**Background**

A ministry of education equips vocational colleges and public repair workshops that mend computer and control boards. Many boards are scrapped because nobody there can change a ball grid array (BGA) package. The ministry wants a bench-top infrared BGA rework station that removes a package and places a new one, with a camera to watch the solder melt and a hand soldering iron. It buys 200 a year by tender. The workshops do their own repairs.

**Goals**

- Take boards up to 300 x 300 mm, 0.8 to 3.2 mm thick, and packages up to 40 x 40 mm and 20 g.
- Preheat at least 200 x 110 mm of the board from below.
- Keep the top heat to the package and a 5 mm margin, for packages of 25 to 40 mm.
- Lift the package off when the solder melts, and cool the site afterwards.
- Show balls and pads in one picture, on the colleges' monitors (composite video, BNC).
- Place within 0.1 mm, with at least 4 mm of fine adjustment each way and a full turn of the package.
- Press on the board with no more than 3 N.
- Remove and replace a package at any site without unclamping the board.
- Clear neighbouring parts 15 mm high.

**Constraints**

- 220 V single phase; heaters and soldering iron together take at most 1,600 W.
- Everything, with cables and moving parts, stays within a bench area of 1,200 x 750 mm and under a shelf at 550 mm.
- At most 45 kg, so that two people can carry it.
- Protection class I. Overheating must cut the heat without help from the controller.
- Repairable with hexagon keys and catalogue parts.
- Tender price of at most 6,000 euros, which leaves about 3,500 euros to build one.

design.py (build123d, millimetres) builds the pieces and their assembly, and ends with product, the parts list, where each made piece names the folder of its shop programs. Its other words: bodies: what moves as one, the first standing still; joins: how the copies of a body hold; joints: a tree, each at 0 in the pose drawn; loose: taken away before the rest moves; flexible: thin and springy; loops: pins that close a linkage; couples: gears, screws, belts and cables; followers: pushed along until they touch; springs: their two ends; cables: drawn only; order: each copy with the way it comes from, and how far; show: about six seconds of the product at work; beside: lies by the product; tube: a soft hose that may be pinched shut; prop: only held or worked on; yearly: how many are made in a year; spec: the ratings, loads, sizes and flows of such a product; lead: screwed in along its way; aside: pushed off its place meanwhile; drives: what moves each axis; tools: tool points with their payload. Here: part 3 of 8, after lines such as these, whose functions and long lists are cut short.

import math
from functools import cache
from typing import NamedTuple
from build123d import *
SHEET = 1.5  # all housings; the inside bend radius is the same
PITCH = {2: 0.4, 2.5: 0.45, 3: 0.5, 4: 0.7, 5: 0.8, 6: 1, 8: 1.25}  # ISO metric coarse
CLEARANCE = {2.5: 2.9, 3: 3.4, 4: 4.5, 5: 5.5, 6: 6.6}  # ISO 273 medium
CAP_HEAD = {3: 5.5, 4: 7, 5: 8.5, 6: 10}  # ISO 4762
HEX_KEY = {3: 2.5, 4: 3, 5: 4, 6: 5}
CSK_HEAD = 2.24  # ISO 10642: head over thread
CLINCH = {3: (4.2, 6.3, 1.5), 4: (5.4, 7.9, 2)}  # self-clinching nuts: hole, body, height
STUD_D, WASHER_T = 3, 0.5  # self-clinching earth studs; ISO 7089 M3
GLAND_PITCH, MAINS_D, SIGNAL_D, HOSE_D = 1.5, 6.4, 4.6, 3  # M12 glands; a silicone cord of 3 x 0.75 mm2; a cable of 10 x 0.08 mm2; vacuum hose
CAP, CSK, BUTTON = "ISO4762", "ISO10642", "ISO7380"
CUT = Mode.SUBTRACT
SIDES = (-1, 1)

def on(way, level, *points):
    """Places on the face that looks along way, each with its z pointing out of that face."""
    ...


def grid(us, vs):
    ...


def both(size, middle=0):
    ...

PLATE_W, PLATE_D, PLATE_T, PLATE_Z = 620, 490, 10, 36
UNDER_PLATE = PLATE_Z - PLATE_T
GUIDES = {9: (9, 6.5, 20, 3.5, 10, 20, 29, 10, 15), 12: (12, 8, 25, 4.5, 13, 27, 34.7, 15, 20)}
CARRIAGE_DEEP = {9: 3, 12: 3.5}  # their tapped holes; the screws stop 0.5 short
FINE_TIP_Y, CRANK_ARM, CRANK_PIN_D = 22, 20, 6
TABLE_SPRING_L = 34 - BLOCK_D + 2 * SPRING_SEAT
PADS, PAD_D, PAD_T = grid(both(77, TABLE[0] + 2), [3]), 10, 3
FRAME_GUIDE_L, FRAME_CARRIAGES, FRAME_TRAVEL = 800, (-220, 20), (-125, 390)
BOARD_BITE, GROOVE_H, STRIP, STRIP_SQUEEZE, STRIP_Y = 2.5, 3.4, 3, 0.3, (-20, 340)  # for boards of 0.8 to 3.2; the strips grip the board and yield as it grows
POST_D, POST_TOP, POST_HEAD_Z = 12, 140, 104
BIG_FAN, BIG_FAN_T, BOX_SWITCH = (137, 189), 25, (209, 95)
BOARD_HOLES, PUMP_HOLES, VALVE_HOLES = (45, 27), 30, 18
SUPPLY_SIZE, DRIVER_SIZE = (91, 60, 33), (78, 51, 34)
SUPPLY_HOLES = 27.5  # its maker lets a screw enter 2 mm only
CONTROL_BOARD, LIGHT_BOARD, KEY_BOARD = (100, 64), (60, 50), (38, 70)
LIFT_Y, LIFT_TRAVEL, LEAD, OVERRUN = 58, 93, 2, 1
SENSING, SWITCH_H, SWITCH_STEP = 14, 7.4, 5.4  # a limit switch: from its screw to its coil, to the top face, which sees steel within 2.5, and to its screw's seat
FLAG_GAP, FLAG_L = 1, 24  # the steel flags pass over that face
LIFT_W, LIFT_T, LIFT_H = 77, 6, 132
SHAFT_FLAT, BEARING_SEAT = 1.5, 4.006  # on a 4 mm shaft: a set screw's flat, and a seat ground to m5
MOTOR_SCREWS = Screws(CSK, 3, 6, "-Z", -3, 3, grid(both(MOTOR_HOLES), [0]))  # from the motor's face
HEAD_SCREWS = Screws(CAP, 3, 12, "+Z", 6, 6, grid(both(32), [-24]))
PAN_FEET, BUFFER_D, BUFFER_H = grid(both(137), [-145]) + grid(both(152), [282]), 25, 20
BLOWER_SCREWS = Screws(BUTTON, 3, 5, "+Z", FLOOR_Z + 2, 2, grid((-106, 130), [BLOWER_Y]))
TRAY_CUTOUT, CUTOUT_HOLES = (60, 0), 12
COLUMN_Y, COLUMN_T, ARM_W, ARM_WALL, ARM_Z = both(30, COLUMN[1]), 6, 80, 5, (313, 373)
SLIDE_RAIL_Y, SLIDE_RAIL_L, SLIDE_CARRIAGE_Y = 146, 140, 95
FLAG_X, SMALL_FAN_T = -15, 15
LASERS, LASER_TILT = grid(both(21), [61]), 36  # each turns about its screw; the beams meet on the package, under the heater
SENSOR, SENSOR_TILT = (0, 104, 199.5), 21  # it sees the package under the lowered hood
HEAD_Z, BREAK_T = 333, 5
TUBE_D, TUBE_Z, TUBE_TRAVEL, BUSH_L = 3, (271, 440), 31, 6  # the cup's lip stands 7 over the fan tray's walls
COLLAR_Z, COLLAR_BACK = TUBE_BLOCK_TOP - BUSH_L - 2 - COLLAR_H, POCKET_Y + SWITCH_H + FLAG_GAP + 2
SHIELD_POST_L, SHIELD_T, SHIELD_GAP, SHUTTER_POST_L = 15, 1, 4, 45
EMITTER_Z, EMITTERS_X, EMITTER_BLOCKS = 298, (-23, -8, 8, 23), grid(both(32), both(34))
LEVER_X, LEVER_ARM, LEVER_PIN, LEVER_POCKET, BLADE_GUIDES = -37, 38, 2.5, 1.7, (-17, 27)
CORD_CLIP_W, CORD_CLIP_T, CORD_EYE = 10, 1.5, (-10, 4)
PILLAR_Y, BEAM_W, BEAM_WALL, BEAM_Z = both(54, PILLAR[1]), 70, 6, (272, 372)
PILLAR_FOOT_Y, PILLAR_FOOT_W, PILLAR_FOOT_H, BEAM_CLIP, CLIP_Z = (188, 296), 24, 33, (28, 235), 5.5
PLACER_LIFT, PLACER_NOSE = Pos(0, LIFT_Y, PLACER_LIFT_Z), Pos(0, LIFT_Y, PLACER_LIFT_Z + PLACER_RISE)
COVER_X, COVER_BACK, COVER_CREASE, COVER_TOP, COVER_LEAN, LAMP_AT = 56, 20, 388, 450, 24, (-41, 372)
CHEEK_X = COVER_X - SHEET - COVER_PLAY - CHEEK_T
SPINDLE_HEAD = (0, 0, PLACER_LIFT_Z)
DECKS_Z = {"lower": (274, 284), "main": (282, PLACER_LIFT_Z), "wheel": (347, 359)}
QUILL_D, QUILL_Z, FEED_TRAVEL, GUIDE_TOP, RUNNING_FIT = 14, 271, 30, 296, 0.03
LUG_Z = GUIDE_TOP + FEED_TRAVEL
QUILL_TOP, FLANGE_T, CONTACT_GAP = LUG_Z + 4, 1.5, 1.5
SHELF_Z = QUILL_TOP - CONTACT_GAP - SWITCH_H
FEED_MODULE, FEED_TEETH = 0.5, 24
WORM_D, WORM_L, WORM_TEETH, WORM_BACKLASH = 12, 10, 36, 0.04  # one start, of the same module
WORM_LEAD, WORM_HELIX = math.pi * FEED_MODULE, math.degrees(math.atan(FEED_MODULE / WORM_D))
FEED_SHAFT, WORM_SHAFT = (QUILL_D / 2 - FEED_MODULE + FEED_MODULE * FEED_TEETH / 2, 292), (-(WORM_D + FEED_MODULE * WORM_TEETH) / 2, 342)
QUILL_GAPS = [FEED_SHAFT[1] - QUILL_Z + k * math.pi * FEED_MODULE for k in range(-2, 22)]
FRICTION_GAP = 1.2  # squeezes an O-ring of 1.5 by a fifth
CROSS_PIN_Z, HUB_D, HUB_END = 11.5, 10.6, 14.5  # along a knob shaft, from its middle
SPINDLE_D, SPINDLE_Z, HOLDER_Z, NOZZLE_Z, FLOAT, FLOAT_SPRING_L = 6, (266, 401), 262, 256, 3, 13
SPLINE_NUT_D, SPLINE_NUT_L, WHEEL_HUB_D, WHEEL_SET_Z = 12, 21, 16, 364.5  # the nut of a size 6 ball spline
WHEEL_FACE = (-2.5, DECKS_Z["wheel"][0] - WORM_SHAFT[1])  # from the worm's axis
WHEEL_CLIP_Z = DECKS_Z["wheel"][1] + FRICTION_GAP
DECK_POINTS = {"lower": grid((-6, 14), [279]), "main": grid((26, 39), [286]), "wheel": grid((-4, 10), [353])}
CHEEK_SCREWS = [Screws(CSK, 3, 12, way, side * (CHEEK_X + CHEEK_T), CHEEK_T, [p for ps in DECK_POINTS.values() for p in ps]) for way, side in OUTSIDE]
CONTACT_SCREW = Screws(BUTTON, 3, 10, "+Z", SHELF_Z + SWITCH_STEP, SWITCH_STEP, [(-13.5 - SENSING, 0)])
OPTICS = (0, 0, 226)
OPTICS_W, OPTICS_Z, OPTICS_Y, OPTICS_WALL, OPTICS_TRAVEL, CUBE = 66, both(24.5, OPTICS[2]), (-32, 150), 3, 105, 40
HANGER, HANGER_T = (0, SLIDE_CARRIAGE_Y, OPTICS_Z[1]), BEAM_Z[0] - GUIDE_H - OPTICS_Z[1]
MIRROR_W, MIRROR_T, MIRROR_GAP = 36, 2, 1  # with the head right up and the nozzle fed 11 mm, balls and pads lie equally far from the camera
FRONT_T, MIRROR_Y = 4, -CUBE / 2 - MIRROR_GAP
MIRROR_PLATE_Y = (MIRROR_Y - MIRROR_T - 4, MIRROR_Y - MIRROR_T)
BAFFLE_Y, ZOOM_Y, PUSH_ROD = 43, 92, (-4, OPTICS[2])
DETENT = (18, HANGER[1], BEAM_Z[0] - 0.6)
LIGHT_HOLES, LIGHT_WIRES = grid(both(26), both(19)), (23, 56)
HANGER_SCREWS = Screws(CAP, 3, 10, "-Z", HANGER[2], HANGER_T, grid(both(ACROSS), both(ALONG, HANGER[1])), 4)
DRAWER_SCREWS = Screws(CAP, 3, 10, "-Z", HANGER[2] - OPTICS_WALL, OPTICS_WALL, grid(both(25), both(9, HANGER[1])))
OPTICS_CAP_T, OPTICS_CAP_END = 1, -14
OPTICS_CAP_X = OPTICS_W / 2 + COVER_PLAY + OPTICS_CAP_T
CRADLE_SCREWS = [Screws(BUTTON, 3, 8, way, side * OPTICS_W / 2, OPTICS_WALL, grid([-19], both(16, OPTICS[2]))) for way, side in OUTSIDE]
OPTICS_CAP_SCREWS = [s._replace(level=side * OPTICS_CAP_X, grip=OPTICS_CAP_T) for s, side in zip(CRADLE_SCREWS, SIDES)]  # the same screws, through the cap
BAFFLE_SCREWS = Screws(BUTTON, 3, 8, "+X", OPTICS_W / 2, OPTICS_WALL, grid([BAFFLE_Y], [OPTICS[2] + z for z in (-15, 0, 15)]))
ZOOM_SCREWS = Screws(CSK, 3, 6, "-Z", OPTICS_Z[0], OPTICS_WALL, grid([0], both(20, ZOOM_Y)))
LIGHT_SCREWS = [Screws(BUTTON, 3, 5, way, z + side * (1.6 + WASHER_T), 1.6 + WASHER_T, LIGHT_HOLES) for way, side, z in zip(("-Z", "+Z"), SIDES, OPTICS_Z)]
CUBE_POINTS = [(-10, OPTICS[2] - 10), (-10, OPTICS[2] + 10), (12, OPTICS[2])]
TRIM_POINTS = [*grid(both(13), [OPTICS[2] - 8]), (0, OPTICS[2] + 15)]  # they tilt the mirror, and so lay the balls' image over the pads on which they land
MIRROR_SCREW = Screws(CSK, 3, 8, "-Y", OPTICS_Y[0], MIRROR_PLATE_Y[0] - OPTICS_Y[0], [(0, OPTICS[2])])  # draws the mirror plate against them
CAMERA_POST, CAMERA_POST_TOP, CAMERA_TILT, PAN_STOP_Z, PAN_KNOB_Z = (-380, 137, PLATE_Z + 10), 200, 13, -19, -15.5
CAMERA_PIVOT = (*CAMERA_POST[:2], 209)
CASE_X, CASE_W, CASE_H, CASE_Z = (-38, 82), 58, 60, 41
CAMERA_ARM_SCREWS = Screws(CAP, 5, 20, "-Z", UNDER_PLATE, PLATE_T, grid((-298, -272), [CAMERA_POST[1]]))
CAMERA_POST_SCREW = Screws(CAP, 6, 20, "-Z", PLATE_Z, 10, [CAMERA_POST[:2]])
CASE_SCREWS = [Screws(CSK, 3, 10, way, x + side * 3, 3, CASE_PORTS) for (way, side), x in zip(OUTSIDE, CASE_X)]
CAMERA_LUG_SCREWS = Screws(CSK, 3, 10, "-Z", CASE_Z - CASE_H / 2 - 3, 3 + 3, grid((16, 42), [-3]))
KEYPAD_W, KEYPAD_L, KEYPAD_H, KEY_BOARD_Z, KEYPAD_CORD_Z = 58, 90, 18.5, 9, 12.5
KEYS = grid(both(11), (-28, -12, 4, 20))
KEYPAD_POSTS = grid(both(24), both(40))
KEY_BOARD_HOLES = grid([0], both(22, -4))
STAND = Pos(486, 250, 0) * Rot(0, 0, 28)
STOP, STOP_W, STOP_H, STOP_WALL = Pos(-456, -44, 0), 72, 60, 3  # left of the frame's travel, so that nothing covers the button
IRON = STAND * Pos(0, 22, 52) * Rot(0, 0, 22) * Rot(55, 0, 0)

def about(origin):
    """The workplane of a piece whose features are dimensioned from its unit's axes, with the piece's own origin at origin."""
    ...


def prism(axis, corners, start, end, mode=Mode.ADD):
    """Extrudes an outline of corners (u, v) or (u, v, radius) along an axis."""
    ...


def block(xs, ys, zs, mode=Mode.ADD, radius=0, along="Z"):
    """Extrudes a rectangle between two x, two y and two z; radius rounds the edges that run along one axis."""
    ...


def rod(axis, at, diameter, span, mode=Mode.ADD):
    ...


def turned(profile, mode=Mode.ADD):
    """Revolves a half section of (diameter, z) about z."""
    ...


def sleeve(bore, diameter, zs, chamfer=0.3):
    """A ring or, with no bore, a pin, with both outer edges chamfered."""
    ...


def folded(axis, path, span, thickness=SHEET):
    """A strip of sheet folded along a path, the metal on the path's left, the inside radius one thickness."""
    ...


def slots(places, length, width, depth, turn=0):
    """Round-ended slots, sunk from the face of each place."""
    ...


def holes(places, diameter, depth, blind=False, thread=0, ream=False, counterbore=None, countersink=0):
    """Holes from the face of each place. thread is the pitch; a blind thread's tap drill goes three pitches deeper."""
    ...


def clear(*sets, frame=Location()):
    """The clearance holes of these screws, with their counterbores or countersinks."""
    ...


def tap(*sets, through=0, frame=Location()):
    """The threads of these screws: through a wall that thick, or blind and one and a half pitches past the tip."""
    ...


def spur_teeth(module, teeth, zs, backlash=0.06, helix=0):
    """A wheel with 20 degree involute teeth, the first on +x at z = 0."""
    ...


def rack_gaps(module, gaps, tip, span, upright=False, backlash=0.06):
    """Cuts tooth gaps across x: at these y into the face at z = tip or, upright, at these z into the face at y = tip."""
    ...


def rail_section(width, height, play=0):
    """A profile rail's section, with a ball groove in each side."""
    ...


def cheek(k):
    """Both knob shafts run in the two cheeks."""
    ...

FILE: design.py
def make_right_cheek():
    return cheek(1)


def deck(name, ys):
    """Spans the cheeks."""
    block(both(CHEEK_X), ys, DECKS_Z[name])
    tap(*[s._replace(points=DECK_POINTS[name]) for s in CHEEK_SCREWS])


def make_lower_deck():
    """Its boss guides the quill up to the pinion, and stops the feed."""
    with BuildPart(about(SPINDLE_HEAD)) as piece:
        low, top = DECKS_Z["lower"]
        deck("lower", (-12, 20))
        block(both(9.5), (-12, 5.5), (top, GUIDE_TOP))
        holes(on("+Z", GUIDE_TOP, (0, 0)), QUILL_D, GUIDE_TOP - low, ream=True, countersink=QUILL_D + 0.8)
    return piece.part


def make_main_deck():
    with BuildPart(about(SPINDLE_HEAD)) as piece:
        low, top = DECKS_Z["main"]
        deck("main", (21, LIFT_Y))
        tap(HEAD_SCREWS, through=top - low, frame=PLACER_LIFT)
    return piece.part


def make_wheel_deck():
    with BuildPart(about(SPINDLE_HEAD)) as piece:
        low, top = DECKS_Z["wheel"]
        deck("wheel", (-10.5, 16))
        holes(on("-Z", low, (0, 0)), WHEEL_HUB_D, top - low, ream=True, countersink=WHEEL_HUB_D + 0.6)
    return piece.part


def make_quill():
    """Its rack looks toward +y; the float spring lies in its lower end."""
    with BuildPart() as piece:
        d, top = QUILL_D - RUNNING_FIT, LUG_Z - QUILL_Z
        turned([(0, 0), (d - 0.6, 0), (d, 0.3), (d, 2), (13.4, 2), (13.4, 3.1), (d, 3.1), (d, top), (9.96, top), (9.96, top + 3.7), (9.4, top + 4), (0, top + 4)])
        rack_gaps(FEED_MODULE, QUILL_GAPS, QUILL_D / 2, both(QUILL_D), upright=True)
        holes(on("+Z", top + 4, (0, 0)), SPINDLE_D + RUNNING_FIT, top + 4, ream=True)
        holes(on("-Z", 0, (0, 0)), 8.5, FLOAT_SPRING_L, blind=True)
    return piece.part


def make_quill_lug():
    """Stops the feed; its shelf holds the contact switch face up under the collar's flange."""
    with BuildPart() as piece:
        top, shelf = QUILL_TOP - LUG_Z - 0.5, SHELF_Z - LUG_Z
        prism("Z", [(-16, -10), (8, -10, 3), (8, 7, 3), (-8, 7, 3), (-8, -6, 2), (-16, -6)], 0, top)
        block((-16, -10), (-10, -6), (shelf, 0))
        block((-34, -10), (-10, 4), (shelf - 4, shelf))
        holes(on("+Z", top, (0, 0)), 10, top, ream=True)
        holes(on("+Z", shelf, *CONTACT_SCREW.points), 3, 4, thread=PITCH[3])
    return piece.part


def make_spindle_collar():
    """Rests on the quill; lifted 1 mm, by about 1.5 N on the nozzle, its flange leaves the contact switch's range."""
    with BuildPart() as piece:
        turned([(0, 0), (33.4, 0), (34, 0.3), (34, FLANGE_T), (13, FLANGE_T), (13, 5.7), (12.4, 6), (0, 6)])
        holes(on("+Z", 6, (0, 0)), SPINDLE_D + 0.02, 6, ream=True)
        holes(on("+Y", 6.5, (0, 3.75)), 3, 4.5, thread=PITCH[3])
    return piece.part


def make_nozzle_holder():
    """Its flange ends the float against the quill."""
    with BuildPart() as piece:
        flange = QUILL_Z - FLOAT - HOLDER_Z
        turned([(0, 0), (10.4, 0), (11, 0.3), (11, flange), (8.2, flange), (8.2, 9), (0, 9)])
        holes(on("+Z", 9, (0, 0)), 4, 9, ream=True)
        holes(on("+Z", 9, (0, 0)), SPINDLE_D + 0.05, 5, blind=True)
    return piece.part

def make_knob_shaft():
    """Its shoulders lie between the cheeks; an O-ring at the left one is its friction brake."""
    with BuildPart() as piece:
        left, right, end = -CHEEK_X + FRICTION_GAP, CHEEK_X, COVER_X + 15
        turned([(0, -CHEEK_X - 4.5), (4.4, -CHEEK_X - 4.5), (4.96, -CHEEK_X - 4.2), (4.96, left), (8, left), (8, right), (4.96, right), (4.96, end - 0.3), (4.4, end), (0, end)])
        holes(on("+X", 4, (0, CROSS_PIN_Z)), 2, 8)
    return piece.part


def make_spindle_knob():
    with BuildPart() as piece:
        sleeve(0, 12, (0, 18), 0.6)
        holes(on("-Z", 0, (0, 0)), 5, 15, blind=True)
        holes(on("+X", 6, (0, 5)), 3, 4.5, thread=PITCH[3])
    return piece.part


def make_feed_pinion():
    with BuildPart() as piece:
        spur_teeth(FEED_MODULE, FEED_TEETH, both(4))
        turned([(0, 4), (HUB_D, 4), (HUB_D, HUB_END - 0.3), (HUB_D - 0.6, HUB_END), (0, HUB_END)])
        holes(on("+Z", HUB_END, (0, 0)), 8.03, HUB_END + 4, ream=True)
        holes(on("+X", HUB_D / 2, (0, CROSS_PIN_Z)), 2, HUB_D)
    return piece.part


def worm_groove():
    """One turn of the worm's groove, which begins on +x at z = 0."""
    flank = FEED_MODULE * math.tan(math.radians(20))
    corners = [(WORM_D / 2 + h * FEED_MODULE, side * (WORM_LEAD / 4 + h * flank)) for h, side in ((-1.25, -1), (1.2, -1), (1.2, 1), (-1.25, 1))]
    with BuildPart() as groove:
        with BuildLine() as path:
            Helix(WORM_LEAD, WORM_LEAD, WORM_D / 2)
        with BuildSketch(Plane.XZ):
            Polygon(*corners, align=None)
        sweep(path=path.line, is_frenet=True)
    return groove.part


def worm_thread():
    groove, turns = worm_groove(), math.ceil(WORM_L / 2 / WORM_LEAD)
    for k in range(-turns - 1, turns + 1):
        add(Pos(0, 0, k * WORM_LEAD) * groove, mode=CUT)


def make_worm():
    """Right-handed; with a lead angle of 2.4 degrees it holds the wheel."""
    with BuildPart() as piece:
        tip, end = WORM_D + 2 * FEED_MODULE, WORM_L / 2
        turned([(0, -end), (HUB_D, -end), (tip, 1.2 - end), (tip, end - 1.2), (HUB_D, end), (HUB_D, HUB_END - 0.3), (HUB_D - 0.6, HUB_END), (0, HUB_END)])
        worm_thread()
        holes(on("+Z", HUB_END, (0, 0)), 8.03, HUB_END + end, ream=True)
        holes(on("+X", HUB_D / 2, (0, CROSS_PIN_Z)), 2, HUB_D)
    return piece.part


def make_worm_wheel():
    """Its hub runs in the wheel deck and holds the spline nut; an O-ring under its circlip brakes it, so that it stays put within the backlash."""
    with BuildPart() as piece:
        (low, shoulder), clip = WHEEL_FACE, WHEEL_CLIP_Z - WORM_SHAFT[1]
        d, top = WHEEL_HUB_D - RUNNING_FIT, shoulder + SPLINE_NUT_L
        spur_teeth(FEED_MODULE, WORM_TEETH, WHEEL_FACE, WORM_BACKLASH, WORM_HELIX)
        turned([(0, shoulder), (d, shoulder), (d, clip), (15.2, clip), (15.2, clip + 1.1), (d, clip + 1.1), (d, top - 0.3), (d - 0.6, top), (0, top)])
        holes(on("+Z", top, (0, 0)), SPLINE_NUT_D, SPLINE_NUT_L, blind=True, ream=True)
        holes(on("+Z", top, (0, 0)), 7, top - low)
        holes(on("+Y", d / 2, (0, WHEEL_SET_Z - WORM_SHAFT[1])), 3, 3, thread=PITCH[3])
    return piece.part


# Optics drawer

def make_optics_tube():
    with BuildPart(about(OPTICS)) as piece:
        inside = (OPTICS_Z[0] + OPTICS_WALL, OPTICS_Z[1] - OPTICS_WALL)
        block(both(OPTICS_W / 2), (OPTICS_Y[0] + 2, OPTICS_Y[1]), OPTICS_Z)
        block(both(OPTICS_W / 2 - OPTICS_WALL), OPTICS_Y, inside, CUT)
        block(both(CUBE / 2 + 0.5), both(CUBE / 2 + 0.5), OPTICS_Z, CUT, radius=3)
        holes(on("+X", OPTICS_W / 2, PUSH_ROD), 4.5, OPTICS_WALL)
        clear(*CRADLE_SCREWS, BAFFLE_SCREWS, ZOOM_SCREWS)
        holes(on("+Z", OPTICS_Z[1], *DRAWER_SCREWS.points), CLEARANCE[3], OPTICS_WALL)
        holes(on("+Z", OPTICS_Z[1], LIGHT_WIRES) + on("-Z", OPTICS_Z[0], LIGHT_WIRES), 10, OPTICS_WALL)
        holes(on("-Z", OPTICS_Z[0], *DRAWER_SCREWS.points), 6.5, OPTICS_WALL)  # for the driver
        tap(*LIGHT_SCREWS, through=OPTICS_WALL)
    return piece.part


def make_prism_cradle():
    """The drawer's front; three set screws hold the cube against its left arm and two shoulders, and three more trim the mirror."""
    with BuildPart(about(OPTICS)) as piece:
        x, (low, top), front = OPTICS_W / 2 - OPTICS_WALL - 0.1, both(21.4, OPTICS[2]), OPTICS_Y[0]
        block(both(OPTICS_W / 2), (front, front + 2), OPTICS_Z)
        block(both(x), (front + 2, CUBE / 2), (low, top))
        block((-CUBE / 2, 21), both(CUBE / 2), (low, top), CUT)
        block(both(MIRROR_W / 2 + 0.5), (front + FRONT_T, 0), (low, top), CUT)
        holes(on("-Y", front, *TRIM_POINTS), 3, FRONT_T, thread=PITCH[3])
        clear(MIRROR_SCREW._replace(grip=FRONT_T))
        holes(on("+X", x, *CUBE_POINTS), 3, x - 21, thread=PITCH[3])
        holes(on("+X", x, PUSH_ROD), 4, x - 21, thread=PITCH[4])
        tap(*[s._replace(grip=OPTICS_WALL + 0.1) for s in CRADLE_SCREWS], through=10)
    return piece.part


def make_optics_cap():
    """Covers the mirror's trim screws once they are set."""
    with BuildPart(about(OPTICS)) as piece:
        x, front = OPTICS_CAP_X, OPTICS_Y[0] - 2 * OPTICS_CAP_T
        folded("Z", [(-x, OPTICS_CAP_END), (-x, front), (x, front), (x, OPTICS_CAP_END)], OPTICS_Z, OPTICS_CAP_T)
        clear(*OPTICS_CAP_SCREWS)
    return piece.part


def make_mirror_plate():
    with BuildPart(about(OPTICS)) as piece:
        block(both(MIRROR_W / 2 - 1), MIRROR_PLATE_Y, both(CUBE / 2 - 1, OPTICS[2]), radius=2, along="Y")
        tap(MIRROR_SCREW, through=MIRROR_PLATE_Y[1] - MIRROR_PLATE_Y[0])
    return piece.part


def make_baffle():
    """Stops stray light."""
    with BuildPart(about(OPTICS)) as piece:
        inside = OPTICS_W / 2 - OPTICS_WALL
        block((0.5 - inside, inside), both(3, BAFFLE_Y), both(21.2, OPTICS[2]), radius=1, along="Y")
        holes(on("+Y", BAFFLE_Y + 3, (0, OPTICS[2])), 34, 6)
        tap(BAFFLE_SCREWS)
    return piece.part


def make_drawer_hanger():
    """Steel: its pad is the flag of the drawer's switch."""
    with BuildPart(about(HANGER)) as piece:
        top = HANGER[2] + HANGER_T
        block(both(30), both(14, HANGER[1]), (HANGER[2], top), radius=2)
        rod("Z", DETENT[:2], 11, (top, top + 5))
        block(both(4, FLAG_X), both(FLAG_L / 2, HANGER[1]), (top, BEAM_Z[0] - SWITCH_H - FLAG_GAP))
        holes(on("+Z", top + 5, DETENT[:2]), 5, HANGER_T + 5, thread=PITCH[5])
        clear(HANGER_SCREWS)
        tap(DRAWER_SCREWS)
    return piece.part


def make_push_rod():
    with BuildPart() as piece:
        turned([(0, -9), (3, -9), (4, -8.5), (4, -1.5), (3, -1.5), (3, 0), (7, 0), (7, 33.5), (6, 34), (0, 34)])
    return piece.part


def make_light_board():
    """Rings a window with eight lamps."""
    with BuildPart() as piece:
        block(*[both(size / 2) for size in LIGHT_BOARD], (0, 1.6), radius=2)
        block(both(20.5), both(20.5), (0, 1.6), CUT, radius=2)
        holes(on("+Z", 1.6, *LIGHT_HOLES), 3.2, 1.6)
    return piece.part


def make_control_board():
    """The same in both units."""
    with BuildPart() as piece:
        block(*[both(size / 2) for size in CONTROL_BOARD], (0, 1.6), radius=2)
        holes(on("+Z", 1.6, *grid(*map(both, BOARD_HOLES))), 3.2, 1.6)
    return piece.part


# Process camera

def make_camera_arm():
    with BuildPart(about(CAMERA_POST)) as piece:
        block((-418, -260), both(15, CAMERA_POST[1]), (PLATE_Z, CAMERA_POST[2]), radius=4)
        clear(CAMERA_POST_SCREW)
        tap(CAMERA_ARM_SCREWS, through=10)
    return piece.part


def make_camera_post():
    with BuildPart() as piece:
        sleeve(0, POST_D, (0, CAMERA_POST_TOP - CAMERA_POST[2]), 0.5)
        holes(on("-Z", 0, (0, 0)), 6, 12, blind=True, thread=PITCH[6])
        holes(on("-Y", -POST_D / 2, (0, CAMERA_PIVOT[2] + PAN_STOP_Z - CAMERA_POST[2])), 3.98, POST_D, ream=True)
    return piece.part


def make_camera_head():
    """Pans on the post; the lug is clamped against its flat."""
    with BuildPart() as piece:
        prism("X", [(-9, -21), (9, -21), (9, 6), (3, 6), (3, -7), (-9, -7)], *both(9))
        block(both(5.5), (-9, -2), (-25, PAN_STOP_Z + 2.5), CUT, radius=2, along="Y")  # its ends stop the pan
        holes(on("-Z", -21, (0, 0)), POST_D + 0.1, CAMERA_POST_TOP - CAMERA_PIVOT[2] + 21, blind=True)
        holes(on("+Y", 9, (0, PAN_KNOB_Z)), 3, 4, thread=PITCH[3])
        holes(on("+Y", 9, (0, 0)), 4.2, 6)
    return piece.part


def make_camera_lug():
    """Its heel stops the tilt before the cord is pinched."""
    with BuildPart() as piece:
        under = CASE_Z - CASE_H / 2
        block((-9, 48), (-9, 3), (under - 3, under))
        prism("Y", [(-9, under), (-9, -3), (-2, -6), (6, -6, 5), (6, under)], -9, 3)
        holes(on("+Y", 3, (0, 0)), 4, 12, thread=PITCH[4], counterbore=(9, 0.4))  # relieved, so that the clamp bears far from the screw
        clear(CAMERA_LUG_SCREWS._replace(grip=3))
    return piece.part


def make_camera_case():
    """A ribbed tube with a screw port in each corner."""
    with BuildPart() as piece:
        y, z = CASE_W / 2, CASE_H / 2
        ribs = [(y - depth, h + rise) for h in range(-20, 21, 5) for depth, rise in ((0, -1), (0.8, -0.6), (0.8, 0.6), (0, 1))]
        crown = [(w - run, z - depth) for w in (15, 10, 5) for depth, run in ((0, -1), (0.8, -0.6), (0.8, 0.6), (0, 1))]
        half = [(y - 3, -z), (y, 3 - z), *ribs, (y, z - 3), (y - 3, z), *crown]
        prism("X", [(u, CASE_Z + v) for u, v in half] + [(-u, CASE_Z + v) for u, v in half[::-1]], *CASE_X)
        room = [(y - 9, 3 - z), (y - 9, 9 - z), (y - 3, 9 - z), (y - 3, z - 9), (y - 9, z - 9), (y - 9, z - 3)]
        prism("X", [(u, CASE_Z + v) for u, v in room] + [(-u, CASE_Z + v) for u, v in room[::-1]], *CASE_X, CUT)
        tap(*CASE_SCREWS)
        holes(on("-Z", CASE_Z - z, *CAMERA_LUG_SCREWS.points), CLEARANCE[3], 3)
        holes(on("-Z", CASE_Z - z, (-22, 0)), 10, 3)
    return piece.part


def case_end(k, window):
    """Closes one end of the camera case."""
    with BuildPart() as piece:
        y, z, x = CASE_W / 2, CASE_H / 2, CASE_X[k]
        half = [(y - 3, -z), (y, 3 - z), (y, z - 3), (y - 3, z)]
        prism("X", [(u, CASE_Z + v) for u, v in half] + [(-u, CASE_Z + v) for u, v in half[::-1]], x, x + 3 * SIDES[k])
        if window:
            holes(on("+X", x + 3, (0, CASE_Z)), window, 3)
        clear(CASE_SCREWS[k])
    return piece.part


def make_camera_back():
    return case_end(0, 0)


def make_camera_front():
    return case_end(1, 42)


# Keypads

def make_keypad_case():
    with BuildPart() as piece:
        block(both(KEYPAD_W / 2), both(KEYPAD_L / 2), (0, KEYPAD_H), radius=2)
        block(both(KEYPAD_W / 2 - 2), both(KEYPAD_L / 2 - 2), (2, KEYPAD_H), CUT, radius=1)
        for x, y in KEYPAD_POSTS:
            block(both(4, x), both(4, y), (2, KEYPAD_H), radius=2)
        for at in KEY_BOARD_HOLES:
            rod("Z", at, 7, (2, KEY_BOARD_Z))
        holes(on("+Z", KEYPAD_H, *KEYPAD_POSTS), 2.3, 10, blind=True)
        holes(on("+Z", KEY_BOARD_Z, *KEY_BOARD_HOLES), 2.3, KEY_BOARD_Z)
        wall = (KEYPAD_L / 2 - SHEET, KEYPAD_L / 2)
        block(both(7), (wall[0] - 1, wall[0]), (6, KEYPAD_H), CUT)
        rod("Y", (0, KEYPAD_CORD_Z), 8, wall, CUT)
        for side in SIDES:  # the flats for a strain relief bushing, 8 x 7.3
            block(both(4), wall, (KEYPAD_CORD_Z + side * 3.65, KEYPAD_CORD_Z + side * 4.5))
    return piece.part


def keypad_lid(keys):
    with BuildPart() as piece:
        block(both(KEYPAD_W / 2), both(KEYPAD_L / 2), (0, SHEET), radius=2)
        slots(on("+Z", SHEET, *keys), 11.4, 8.4, SHEET)
        holes(on("+Z", SHEET, *KEYPAD_POSTS), 3.2, SHEET)
    return piece.part


def make_reflow_keypad_lid():
    return keypad_lid(KEYS)


def make_placer_keypad_lid():
    return keypad_lid(KEYS[:3] + KEYS[4:])


def make_key_board():
    with BuildPart() as piece:
        block(*[both(size / 2) for size in KEY_BOARD], (0, 1.6), radius=2)
        holes(on("+Z", 1.6, *KEY_BOARD_HOLES), 3.2, 1.6)
    return piece.part


# Bought parts, by their outsides

@cache
def screw(head, size, length):
    with BuildPart() as piece:
        across = {CAP: CAP_HEAD[size], BUTTON: 1.9 * size, CSK: CSK_HEAD * size}[head]
        heads = {CAP: [(size, 0), (across, 0), (across, size - 0.3), (across - 0.6, size), (0, size)],
                 BUTTON: [(size, 0), (across, 0), (across, 0.1 * size), (0.8 * across, 0.38 * size), (0.45 * across, 0.55 * size), (0, 0.55 * size)],
                 CSK: [(size, (size - across) / 2), (across, 0), (0, 0)]}
        turned([(0, -length), (0.8 * size, -length), (size, 0.1 * size - length), *heads[head]])
        with BuildSketch(Plane.XY.offset(heads[head][-1][1])):
            RegularPolygon(HEX_KEY[size] * (0.5 if head == CAP else 0.4), 6, major_radius=False)
        extrude(amount=-0.4 * size, mode=CUT)
    return piece.part


def set_screw(size, length):
    with BuildPart() as piece:
        turned([(0, -length), (0.75 * size, -length), (size, 0.12 * size - length), (size, 0), (0, 0)])
        with BuildSketch():
            RegularPolygon(size / 4, 6, major_radius=False)
        extrude(amount=-size / 2, mode=CUT)
    return piece.part


def ring(bore, diameter, height):
    with BuildPart() as piece:
        turned([(bore, 0), (diameter, 0), (diameter, height), (bore, height)])
    return piece.part


def nut(size, across, height):
    with BuildPart() as piece:
        with BuildSketch():
            RegularPolygon(across / 2, 6, major_radius=False)
            Circle(size / 2, mode=CUT)
        extrude(amount=height)
    return piece.part


def clinch_nut(size):
    with BuildPart() as piece:
        shank, body, height = CLINCH[size]
        turned([(size, -0.9), (shank, -0.9), (shank, 0), (body, 0), (body, height), (size, height)])
    return piece.part


def thumb_screw(size, length, across, height):
    with BuildPart() as piece:
        turned([(0, -length), (size, -length), (size, 0), (across, 0), (across, height - 1), (across - 2, height), (0, height)])
        with Locations((0, 0, height / 2 + 1)), PolarLocations(across / 2 + 0.2, 14):
            Cylinder(across / 20 + 0.2, height, mode=CUT)
    return piece.part


def standoff(length, stud):
    with BuildPart() as piece:
        with BuildSketch():
            RegularPolygon(2.75, 6, major_radius=False)
        extrude(amount=length)
        holes(on("+Z", length, (0, 0)) + ([] if stud else on("-Z", 0, (0, 0))), 3, min(9, length - 2))
        if stud:
            rod("Z", (0, 0), 3, (-stud, 0))
    return piece.part


def guide_rail(size, length):
    """Along x, its underside on z = 0."""
    with BuildPart() as piece:
        width, height, pitch, sink = GUIDES[size][:4]
        prism("X", rail_section(width, height), *both(length / 2))
        count = int((length - 10) // pitch) + 1
        holes(on("+Z", height, *[(pitch * (k - (count - 1) / 2), 0) for k in range(count)]), 3.5, height, counterbore=(6, sink))
    return piece.part


def carriage(size):
    with BuildPart() as piece:
        width, height, _, _, top, across, length, along, apart = GUIDES[size]
        block(both(length / 2), both(across / 2), (top - height - 1.5, top))
        prism("X", rail_section(width, height, 0.04), *both(length / 2), CUT)
        holes(on("+Z", top, *grid(both(along / 2), both(apart / 2))), 3, CARRIAGE_DEEP[size])
    return piece.part


def fan_frame(side, depth, pitch, hole):
    with BuildPart() as piece:
        block(both(side / 2), both(side / 2), (0, depth), radius=4)
        rod("Z", (0, 0), side - 4, (0, depth), CUT)
        block(both(side / 2), both(2), (0, 2))
        block(both(2), both(side / 2), (0, 2))
        rod("Z", (0, 0), side * 0.35, (0, 2))
        rod("Z", (0, 0), side / 8, (2, depth - 4))
        holes(on("+Z", depth, *grid(both(pitch / 2), both(pitch / 2))), hole, depth)
    return piece.part


def fan_rotor(side, depth):
    with BuildPart() as piece:
        turned([(0, depth - 1), (0, depth - 4), (side / 8 + 0.1, depth - 4), (side / 8 + 0.1, 3), (side * 0.35, 3), (side * 0.35, depth - 1)])
        with Locations(*[Rot(0, 0, 360 * k / 7) * Pos(side * 0.305, 0, depth / 2 + 1) * Rot(35, 0, 0) for k in range(7)]):
            Box(side * 0.3, depth, 1)
    return piece.part


def panel_unit(width, height, depth, rim, proud):
    """Snaps into a panel from outside; the panel's face is z = 0."""
    with BuildPart() as piece:
        block(both(width / 2 + rim), both(height / 2 + rim), (0, proud), radius=1)
        block(both(width / 2), both(height / 2), (-depth, 0))
        for side in SIDES:
            prism("Y", [(side * width / 2, -SHEET), (side * (width / 2 + 0.4), -SHEET), (side * width / 2, -SHEET - 4)], *both(height / 4))
    return piece.part


def supply(length, width, height):
    with BuildPart() as piece:
        end = length / 2
        block(both(end), both(width / 2), (0, height))
        block((end - 14, end), both(width / 2), (5, height), CUT)
        slots(on("+Z", height, *grid(range(7 - int(end), int(end) - 18, 6), [0])), width - 13, 2.5, 1, 90)
        holes(on("-Z", 0, *grid(both(SUPPLY_HOLES), [0])), 3, 3)
    return piece.part


def terminals(length):
    """The insulated strip at a supply's end."""
    with BuildPart() as piece:
        block((length / 2 - 14, length / 2), both(21), (5, 14))
        holes(on("+Z", 14, *grid([length / 2 - 6], range(-16, 17, 8))), 5, 1)
    return piece.part


def make_foot():
    with BuildPart() as piece:
        turned([(0, -UNDER_PLATE), (22, -UNDER_PLATE), (25, 2 - UNDER_PLATE), (27, 0), (8, 0), (8, 8), (0, 8)])
    return piece.part


def make_base_foot():
    with BuildPart() as piece:
        turned([(0, 7 - BUFFER_H), (6, 7 - BUFFER_H), (6, -BUFFER_H), (BUFFER_D - 1, -BUFFER_H), (BUFFER_D, 0.5 - BUFFER_H), (BUFFER_D, 0), (6, 0), (6, 10), (0, 10)])
    return piece.part


def make_short_rail():
    return guide_rail(9, 60)


def make_short_carriage():
    return carriage(9)


def make_table_rail():
    return guide_rail(9, 200)


def make_table_carriage():
    return carriage(9)


def make_frame_rail():
    return guide_rail(9, FRAME_GUIDE_L)


def make_frame_carriage():
    return carriage(9)


def make_slide_rail():
    return guide_rail(9, SLIDE_RAIL_L)


def make_slide_carriage():
    return carriage(9)


def make_lift_rail():
    return guide_rail(12, 130)


def make_lift_carriage():
    return carriage(12)


def make_fine_screw():
    with BuildPart() as piece:
        turned([(0, -47), (5.4, -47), (6, -46.7), (6, -41), (4, -41), (4, -40.25), (6, -40.25), (6, 0), (13, 0), (13, 18), (20, 19), (20, 35), (17, 36), (9, 36), (9, 35), (0, 35)])
    return piece.part


def make_crank_screw():
    with BuildPart() as piece:
        turned([(0, -7), (5, -7), (5, 0), (5.97, 0), (5.97, 8.1), (10, 8.1), (10, 11.5), (0, 11.5)])
    return piece.part


def make_dowel_pin():
    return ring(0, 4, 28)


def make_crank_pin():
    return ring(0, CRANK_PIN_D, 28)


def make_pan_stop():
    return ring(0, 4, 14)


def make_cross_pin():
    return ring(1.2, 2, 10)


def make_table_spring():
    return ring(4.4, 6, TABLE_SPRING_L)


def make_tube_spring():
    return ring(3.4, 4, COLLAR_Z - HEAD_Z - BUSH_L)


def make_float_spring():
    return ring(7, 8, FLOAT_SPRING_L)


def make_slider_knob():
    return thumb_screw(5, 14, 19, 11)


def make_lock_knob():
    return thumb_screw(3, 16, 10, 8)


def make_aperture_knob():
    return thumb_screw(3, 5, 11, 16)


def make_pan_knob():
    return thumb_screw(3, 6, 9, 5)


def make_tilt_knob():
    return thumb_screw(4, 14, 20, 9)


def make_set_screw_m3x4():
    return set_screw(3, 4)


def make_set_screw_m3x8():
    return set_screw(3, 8)


def make_cube_screw():
    return set_screw(3, 8)


def make_trim_screw():
    return set_screw(3, 5)


def make_mirror_screw():
    return screw(*MIRROR_SCREW[:3])


def make_set_screw_m4x5():
    return set_screw(4, 5)


def make_board_standoff():
    return standoff(8, 6)


def make_board_pillar():
    return standoff(8, 0)


def make_tray_standoff():
    return standoff(35, 0)


def make_clinch_nut_m3():
    return clinch_nut(3)


def make_clinch_nut_m4():
    return clinch_nut(4)


def make_earth_stud():
    return ring(0, STUD_D, 6)


def make_flush_stud():
    return ring(0, STUD_D, 6)


def make_clip_stud():
    """Pressed in before the powder coat, which hides its head."""
    return ring(0, STUD_D, 6)


def make_nut_m3():
    return nut(3, 5.5, 2.4)


def make_nut_m4():
    return nut(4, 7, 3.2)


def make_nut_m6():
    return nut(6, 10, 5.2)


def make_washer():
    return ring(3.2, 7, WASHER_T)


def make_grip_strip():
    """Both ends are cut to a ramp."""
    with BuildPart() as piece:
        end = (STRIP_Y[1] - STRIP_Y[0]) / 2
        prism("Z", [(0, -end), (STRIP - 1.2, -end), (STRIP, 4 - end), (STRIP, end - 4), (STRIP - 1.2, end), (0, end)], 0, STRIP)
    return piece.part


def make_glide_pad():
    with BuildPart() as piece:
        sleeve(0, PAD_D, (0, PAD_T))
    return piece.part


def make_reflector_standoff():
    return standoff(SHIELD_POST_L, 0)


def make_shutter_standoff():
    return standoff(SHUTTER_POST_L, 0)


def make_shield_spacer():
    return ring(3.2, 6, SHIELD_GAP)


def make_board_fan_frame():
    return fan_frame(120, BIG_FAN_T, 105, 4.4)


def make_board_fan_rotor():
    return fan_rotor(120, BIG_FAN_T)


def make_top_fan_frame():
    return fan_frame(60, SMALL_FAN_T, 50, 3.4)


def make_top_fan_rotor():
    return fan_rotor(60, SMALL_FAN_T)


def make_fan_guard():
    with BuildPart() as piece:
        for d in range(34, 115, 10):
            turned([(d - 1.6, 1.4), (d + 1.6, 1.4), (d + 1.6, 3), (d - 1.6, 3)])
        rod("Z", (0, 0), 24, (1.4, 3))
        with Locations(Pos(0, 0, 0.8) * Rot(0, 0, 45), Pos(0, 0, 0.8) * Rot(0, 0, -45)):
            Box(148, 4, 1.6)
        for at in grid(both(52.5), both(52.5)):
            rod("Z", at, 8.5, (0, 1.6))
        holes(on("+Z", 1.6, *grid(both(52.5), both(52.5))), 4.5, 1.6)
    return piece.part


def rocker():
    with BuildPart() as piece:
        add(panel_unit(19, 12.8, 16, 1.1, 2))
        prism("Y", [(-7.5, 2), (7.5, 2), (7.5, 5), (0, 3), (-7.5, 2.6)], *both(5))
    return piece.part


def make_reflow_switch():
    return rocker()


def make_placer_switch():
    return rocker()


def make_mains_inlet():
    with BuildPart() as piece:
        add(panel_unit(27.3, 31.8, 24, 2, 3))
        prism("Z", [(-12, -3), (12, -3), (12, 8), (7, 13), (-7, 13), (-12, 8)], 3, -15, CUT)
        for x, y in ((-7, 3), (7, 3), (0, 7)):
            block(both(1, x), both(2, y), (-15, -2))
    return piece.part


def make_serial_socket():
    return panel_unit(19.8, 10.8, 12, 2, 5)


def make_thermocouple_socket():
    return panel_unit(16.8, 8.8, 16, 1.5, 2)


def make_display_bezel():
    with BuildPart() as piece:
        add(panel_unit(67.8, 25.8, 14, 1.6, 2))
        block(both(32.85), both(11.75), (1, 2), CUT)  # window 65.7 x 23.5
        block(both(33.5), both(12.5), (0, 1), CUT)
    return piece.part


def make_display_screen():
    with BuildPart() as piece:
        block(both(33.5), both(12.5), (0, 1))
    return piece.part


def make_iron_readout():
    return panel_unit(28.8, 14.8, 12, 0.8, 1)


def make_round_socket():
    with BuildPart() as piece:
        turned([(0, -11), (9, -11), (9, -8), (12, -8), (12, 0), (15, 0), (15, 2), (12, 2), (12, 7), (9, 7), (9, 0), (0, 0)])
    return piece.part


def make_round_plug():
    with BuildPart() as piece:
        turned([(0, 1), (8.8, 1), (8.8, 7), (12, 7), (12, 2.5), (15, 2.5), (15, 11), (11.5, 11), (11.5, 22), (8, 28), (0, 28)])
    return piece.part


def make_video_socket():
    with BuildPart() as piece:
        turned([(0, -11), (4, -11), (4, -8), (12, -8), (12, 0), (15, 0), (15, 2), (9.6, 2), (9.6, 14), (8.3, 14), (8.3, 5), (0, 5)])
    return piece.part


def make_socket_nut():
    return nut(12, 15, 3)


def make_gland_nut():
    return nut(12, 15, 3)


def make_cable_gland():
    with BuildPart() as piece:
        turned([(6.5, -5), (12, -5), (12, 0), (16, 0), (16, 4), (13, 4), (13, 6), (15, 6), (15, 12), (10, 16), (6.5, 16)])
    return piece.part


def grommet(hole, wall, bore):
    with BuildPart() as piece:
        turned([(bore, -wall - 1.5), (hole, -wall - 1.5), (hole + 1.4, -wall), (hole, -wall), (hole, 0), (hole + 3, 0), (hole + 3, 1.5), (bore, 1.5)])
    return piece.part


def make_arm_grommet():
    return grommet(12, ARM_WALL, 8)


def make_floor_grommet():
    return grommet(10, 6, 6.5)


def make_housing_grommet():
    return grommet(10, 3, 6.5)


def make_loom_grommet():
    return grommet(12, 3, 8)


def make_hood_grommet():
    return grommet(8, SHEET, 5)


def make_foot_grommet():
    return grommet(9, 6, 5.5)


def make_cable_clamp():
    with BuildPart() as piece:
        rod("X", (0, CLIP_Z), 2 * CLIP_Z, both(7))
        block(both(7), (-15, 0), (0, 2))
        rod("X", (0, CLIP_Z), SIGNAL_D + HOSE_D + 0.4, both(7), CUT)
        holes(on("+Z", 2, (0, -10)), 4.3, 2)
    return piece.part


def make_cord_clip():
    """Its nut bears on nylon, and goes on with threadlocker."""
    with BuildPart() as piece:
        width = both(CORD_CLIP_W / 2)
        rod("X", CORD_EYE, 2 * CORD_EYE[1], width)
        block(width, (CORD_EYE[0], 5), (0, CORD_CLIP_T))
        rod("X", CORD_EYE, MAINS_D, width, CUT)
        holes(on("+Z", CORD_CLIP_T, (0, 0)), 3.2, CORD_CLIP_T)
    return piece.part


def make_grommet():
    return grommet(12.2, SHEET, 8)


def make_cord_grip():
    with BuildPart() as piece:
        turned([(3.8, -7.2), (6.2, -7.2), (9, -1.6), (7.8, -1.6), (7.8, 0), (11, 0), (11, 4), (9.4, 4.8), (3.8, 4.8)])
        for side in SIDES:
            block(both(6), (side * 3.55, side * 6), (-8, 0), CUT)
            block(both(6), (side * 4.85, side * 6), (0, 5), CUT)
    return piece.part


def make_power_supply():
    return supply(*SUPPLY_SIZE)


def make_supply_terminals():
    return terminals(SUPPLY_SIZE[0])


def make_driver_terminals():
    return terminals(DRIVER_SIZE[0])


def make_iron_driver():
    return supply(*DRIVER_SIZE)


def make_heater_relay():
    with BuildPart() as piece:
        block(both(30), both(22.5), (0, 23))
        for side in SIDES:
            block((side * 19, side * 30), both(6), (3, 23), CUT)
        holes(on("+Z", 23, *grid(both(23), both(13.7))), 8, 3)
        holes(on("+Z", 3, *grid(both(23.8), [0])), 4.5, 3)
    return piece.part


def make_vacuum_pump():
    with BuildPart() as piece:
        block(both(PUMP_HOLES + 10), both(12), (0, 3), radius=3)
        block((2, 30), both(14), (2, 32), radius=4, along="X")
        rod("X", (0, 17), 27, (-30, 2))
        for y in both(6):
            rod("Z", (22, y), 4, (32, 39))
        holes(on("+Z", 3, *grid(both(PUMP_HOLES + 5), [0])), 3.4, 3)
    return piece.part


def make_vent_valve():
    with BuildPart() as piece:
        block(both(VALVE_HOLES + 4), both(7.5), (0, SHEET), radius=3)
        block(both(13), both(7.5), (0, 15))
        for x in (2, 10):
            rod("Z", (x, 0), 3, (15, 21))
        holes(on("+Z", SHEET, *grid(both(VALVE_HOLES), [0])), 3.4, SHEET)
    return piece.part


def make_blower_housing():
    with BuildPart() as piece:
        block((-112, 136), both(8), (0, 2))
        for x in (-98, 96):
            block((x, x + 2), both(22), (0, 46))
        block((-96, 96), (20.5, 22), (0, 46))
        block((-96, 96), (-10, 22), (44.5, 46))
        rod("X", (0, 24), 28, (98, 122))
        rod("X", (0, 24), 4, (-96, 96))
        holes(on("+Z", 2, *[(x, 0) for x, y in BLOWER_SCREWS.points]), 3.4, 2)
    return piece.part


def make_blower_rotor():
    with BuildPart() as piece:
        for z in (-95, -1, 93):
            turned([(4.05, z), (30, z), (30, z + 2), (4.05, z + 2)])
        with PolarLocations(12, 12):
            Box(5, 0.6, 188, rotation=(0, 0, 30))
    return piece.part


def make_ceramic_plate():
    with BuildPart() as piece:
        block(both(122.5), both(30), (5, 19), radius=5)
        slots(on("+Z", 19, *grid([0], range(-20, 21, 10))), 228, 4, 1.5)
        block(both(24), both(10), (0, 5), radius=8)
        block(both(20.5), both(7.3), (-10, 0), radius=7)
        for side in SIDES:
            block(both(21), (side * 5.5, side * 8), (-1, -2), CUT)
    return piece.part


def make_ceramic_clip():
    with BuildPart() as piece:
        prism("Z", [(-22, -10), (27, -10), (27, 10), (-22, 10), (-22, 5.6), (21, 5.6), (21, -5.6), (-22, -5.6)], -2, -1)
    return piece.part


def make_earth_tag():
    with BuildPart() as piece:
        block((-3.5, 12), both(3.5), (0, 1), radius=3)
        holes(on("+Z", 1, (0, 0)), 3.2, 1)
    return piece.part


def gear_motor():
    """The face lies on z = 0, the shaft points down."""
    with BuildPart() as piece:
        turned([(4.05, -2.5), (7, -2.5), (7, 0), (25, 0), (25, 21), (24.4, 21), (24.4, 50), (8, 50), (8, 52), (0, 52), (0, 6), (4.05, 6)])
        holes(on("-Z", 0, *MOTOR_SCREWS.points), 3, 4)
    return piece.part


def motor_shaft():
    with BuildPart() as piece:
        rod("Z", (0, 0), 4, (-12.5, 6))
        block((SHAFT_FLAT, 2), both(2), (-12.5, -4), CUT)
    return piece.part


def make_lift_motor():
    return gear_motor()


def make_lift_motor_shaft():
    return motor_shaft()


def make_arm_motor():
    return gear_motor()


def make_arm_motor_shaft():
    return motor_shaft()


def make_lead_screw():
    with BuildPart() as piece:
        turned([(0, 2), (3.4, 2), (BEARING_SEAT, 2.3), (BEARING_SEAT, 6), (4, 6), (4, 15.5), (8, 15.5), (8, LIFT_H - 7), (5.5, LIFT_H - 7), (5.5, LIFT_H - 6), (BEARING_SEAT, LIFT_H - 6), (BEARING_SEAT, LIFT_H - 2.3), (3.4, LIFT_H - 2), (0, LIFT_H - 2)])
        block((SHAFT_FLAT, 2), both(2), (10.5, 15.5), CUT)
    return piece.part


def make_lead_nut():
    with BuildPart() as piece:
        turned([(8.05, 0), (12, 0), (12, 10), (15, 10), (15, 12), (8.05, 12)])
    return piece.part


def make_bearing_inner_ring():
    return ring(4, 5.6, 4)


def make_bearing_outer_ring():
    return ring(5.7, 9, 4)

def make_limit_switch():
    """It senses through its top face, over the coil at the far end from the screw."""
    with BuildPart() as piece:
        block((-17.4, 6), both(4), (0, SWITCH_STEP))
        block((-17.4, -3.5), both(4), (0, SWITCH_H))
        holes(on("+Z", SWITCH_STEP, (0, 0)), 3.1, SWITCH_STEP)
    return piece.part


def make_laser():
    with BuildPart() as piece:
        block(both(4), (-7, 4), (0, 9))
        with Locations(Pos(0, -7, 10) * Rot(-LASER_TILT, 0, 0)):
            Cylinder(3, 14)
        holes(on("-Z", 0, (0, 0)), 3, 6)
    return piece.part


def make_infrared_sensor():
    with BuildPart() as piece:
        with Locations(Rot(SENSOR_TILT, 0, 0)):
            Box(20, 26, 14)
        holes([Rot(SENSOR_TILT, 0, 0) * p for p in on("-Y", -13, (-4.5, 0), (4.5, 0))], 6, 2)
        holes(on("+X", 10, *grid(both(5), [0])), 3, 6)
    return piece.part


def make_quartz_tube():
    return ring(0, 10, 68)


def make_end_block():
    with BuildPart() as piece:
        block(both(36), both(4), (-9, 7))
        holes(on("+Y", 4, *grid(EMITTERS_X, [0])), 10.1, 4)
        holes(on("+Z", 7, *grid(both(32), [0])), 3.4, 16)
    return piece.part


def cut_out():
    with BuildPart() as piece:
        block(both(15), both(4), (0, 1), radius=3)
        rod("Z", (0, 0), 16, (0, 11))
        holes(on("+Z", 1, *grid(both(CUTOUT_HOLES), [0])), 3.2, 1)
    return piece.part


def make_thermal_switch():
    return cut_out()


def make_hood_cutout():
    return cut_out()


def make_blade_screw():
    with BuildPart() as piece:
        turned([(0, -3), (2.5, -3), (2.5, 0), (3.5, 0), (3.5, 1.6), (6, 1.6), (6, 2.8), (0, 2.8)])
    return piece.part


def make_lever_pivot():
    return ring(0, 3, 4.8)


def make_lever_pin():
    return ring(0, LEVER_PIN, 3)


def make_hose_nipple():
    with BuildPart() as piece:
        turned([(1.2, -2.2), (3, -2.2), (3, 0), (4.5, 0), (4.5, 2), (2.6, 2), (2.6, 7), (1.2, 7)])
    return piece.part


def make_suction_cup():
    with BuildPart() as piece:
        turned([(7, -5), (8, -5), (5, -1), (5, 4), (TUBE_D - 0.4, 4), (TUBE_D - 0.4, 0), (2, 0), (2, -2)])
    return piece.part


def make_nozzle():
    with BuildPart() as piece:
        turned([(1.5, -6), (5, -6), (3, -4), (3, -2), (8, -2), (8, 0), (3.95, 0), (3.95, 1), (4.09, 1.3), (4.09, 2.7), (3.95, 3), (3.95, 4), (1.5, 4)])
    return piece.part


def make_vacuum_swivel():
    with BuildPart() as piece:
        turned([(1.5, -4), (3, -4), (3, 0), (8, 0), (8, 9), (3, 9), (3, 15), (1.5, 15)])
    return piece.part


def spline_tracks(diameter, zs, mode):
    for x in both(SPINDLE_D / 2 + 0.3):
        rod("Z", (x, 0), diameter, zs, mode)


def make_spindle():
    """The hollow shaft of a preloaded ball spline, which has no play in rotation."""
    with BuildPart() as piece:
        length = SPINDLE_Z[1] - SPINDLE_Z[0]
        sleeve(2, SPINDLE_D, (0, length))
        spline_tracks(1.6, (QUILL_TOP + 8 - SPINDLE_Z[0], length), CUT)
        holes(on("+Z", length, (0, 0)), 3, 6)
    return piece.part


def make_spline_nut():
    with BuildPart() as piece:
        sleeve(SPINDLE_D + 0.06, SPLINE_NUT_D - 0.02, (0, SPLINE_NUT_L))
        spline_tracks(1.56, (0, SPLINE_NUT_L), Mode.ADD)
    return piece.part


def circlip(bore, diameter, thickness=1, gap=2):
    with BuildPart() as piece:
        turned([(bore, 0), (diameter, 0), (diameter, thickness), (bore, thickness)])
        block((0, diameter), both(gap / 2), (0, thickness), CUT)
    return piece.part


def make_stop_circlip():
    return circlip(4, 9, 0.7, 3.4)


def make_wheel_circlip():
    return circlip(15.2, 20.6)


def make_quill_circlip():
    return circlip(13.4, 17.5)


def make_friction_ring():
    with BuildPart() as piece:
        Torus(3.25, 0.75)
    return piece.part


def make_wheel_ring():
    with BuildPart() as piece:
        Torus(WHEEL_HUB_D / 2 + 0.75, 0.75)
    return piece.part


def make_plunger_body():
    with BuildPart() as piece:
        turned([(0, -14), (4.2, -14), (5, -13.6), (5, -0.4), (4.2, 0), (3.1, 0), (3.1, -8.6), (0, -8.6)])
    return piece.part


def make_plunger_ball():
    with BuildPart() as piece:
        with Locations((0, 0, -0.7)):
            Sphere(1.5)
    return piece.part


def make_vacuum_lamp():
    with BuildPart() as piece:
        turned([(0, -9), (6, -9), (6, -4), (6.8, -SHEET), (6.1, -SHEET), (6.1, 0), (8, 0), (8, 1), (5, 1), (3.5, 3), (0, 3.5)])
    return piece.part


def make_splitter_cube():
    with BuildPart() as piece:
        block(both(CUBE / 2), both(CUBE / 2), both(CUBE / 2))
    return piece.part


def make_return_mirror():
    with BuildPart() as piece:
        block(both(MIRROR_W / 2), (-MIRROR_T, 0), both(CUBE / 2))
    return piece.part


def make_zoom_camera():
    with BuildPart() as piece:
        block((-40, 22), both(17), (-21.5, 19))
        rod("X", (0, 0), 32, (22, 42))
        holes(on("+X", 42, (0, 0)), 26, 2)
        holes(on("-Z", -21.5, *grid(both(20), [0])), 3, 5)
    return piece.part


def make_process_camera():
    with BuildPart() as piece:
        block((-10, 56), both(17), (3 - CASE_H / 2, 19))
        rod("X", (0, 0), 32, (56, 78))
        rod("X", (0, 0), 41, (78, 83))
        holes(on("+X", 83, (0, 0)), 24, 4)
        with Locations(Pos(83, 0, 0) * Rot(0, 90, 0)), PolarLocations(16.5, 12):
            Cylinder(1.5, 3)
        holes(on("-Z", 3 - CASE_H / 2, *CAMERA_LUG_SCREWS.points), 3, 6)
    return piece.part


def make_key():
    with BuildPart() as piece:
        block(both(3), both(3), (0, 5))
        block(both(5.2), both(3.7), (5, 11), radius=3.6)
    return piece.part


def make_tapping_screw():
    with BuildPart() as piece:
        turned([(0, -9.5), (0.6, -9.5), (2.9, -7.2), (2.9, 0), (5.5, 0), (5.5, 1.2), (3.6, 2.3), (0, 2.3)])
    return piece.part


def make_iron_stand():
    with BuildPart() as piece:
        prism("X", [(-68, 0), (68, 0), (68, 46, 6), (34, 84, 9), (18, 72), (-2, 24), (-68, 22)], *both(36))
        prism("X", [(-1, 24), (12, 50), (70, 40), (70, 90), (-1, 90)], *both(25), CUT)
        block(both(32), (-64, -8), (14, 26), CUT, radius=3)
        with Locations(STAND.inverse() * IRON):
            Cylinder(19, 34)
        holes([STAND.inverse() * IRON * Pos(0, 0, 17)], 9, 62, counterbore=(24, 8))
    return piece.part


def make_sponge():
    with BuildPart() as piece:
        block(both(32.3), (-64.3, -7.7), (14, 24), radius=3.3)
    return piece.part


def make_soldering_iron():
    with BuildPart() as piece:
        turned([(0, -42), (2, -38), (6, -30), (7, 9), (20, 9), (20, 14), (14, 20), (15, 50), (12, 90), (7, 96), (6, 112), (0, 112)])
    return piece.part


def make_stop_box():
    """Both units' mains leads come from it; they aren't drawn."""
    with BuildPart() as piece:
        block(both(STOP_W / 2), both(STOP_W / 2), (0, STOP_H), radius=4)
        block(both(STOP_W / 2 - STOP_WALL), both(STOP_W / 2 - STOP_WALL), (STOP_WALL, STOP_H - STOP_WALL), CUT, radius=1)
        holes(on("+Z", STOP_H, (0, 0)), 22.2, STOP_WALL)
    return piece.part
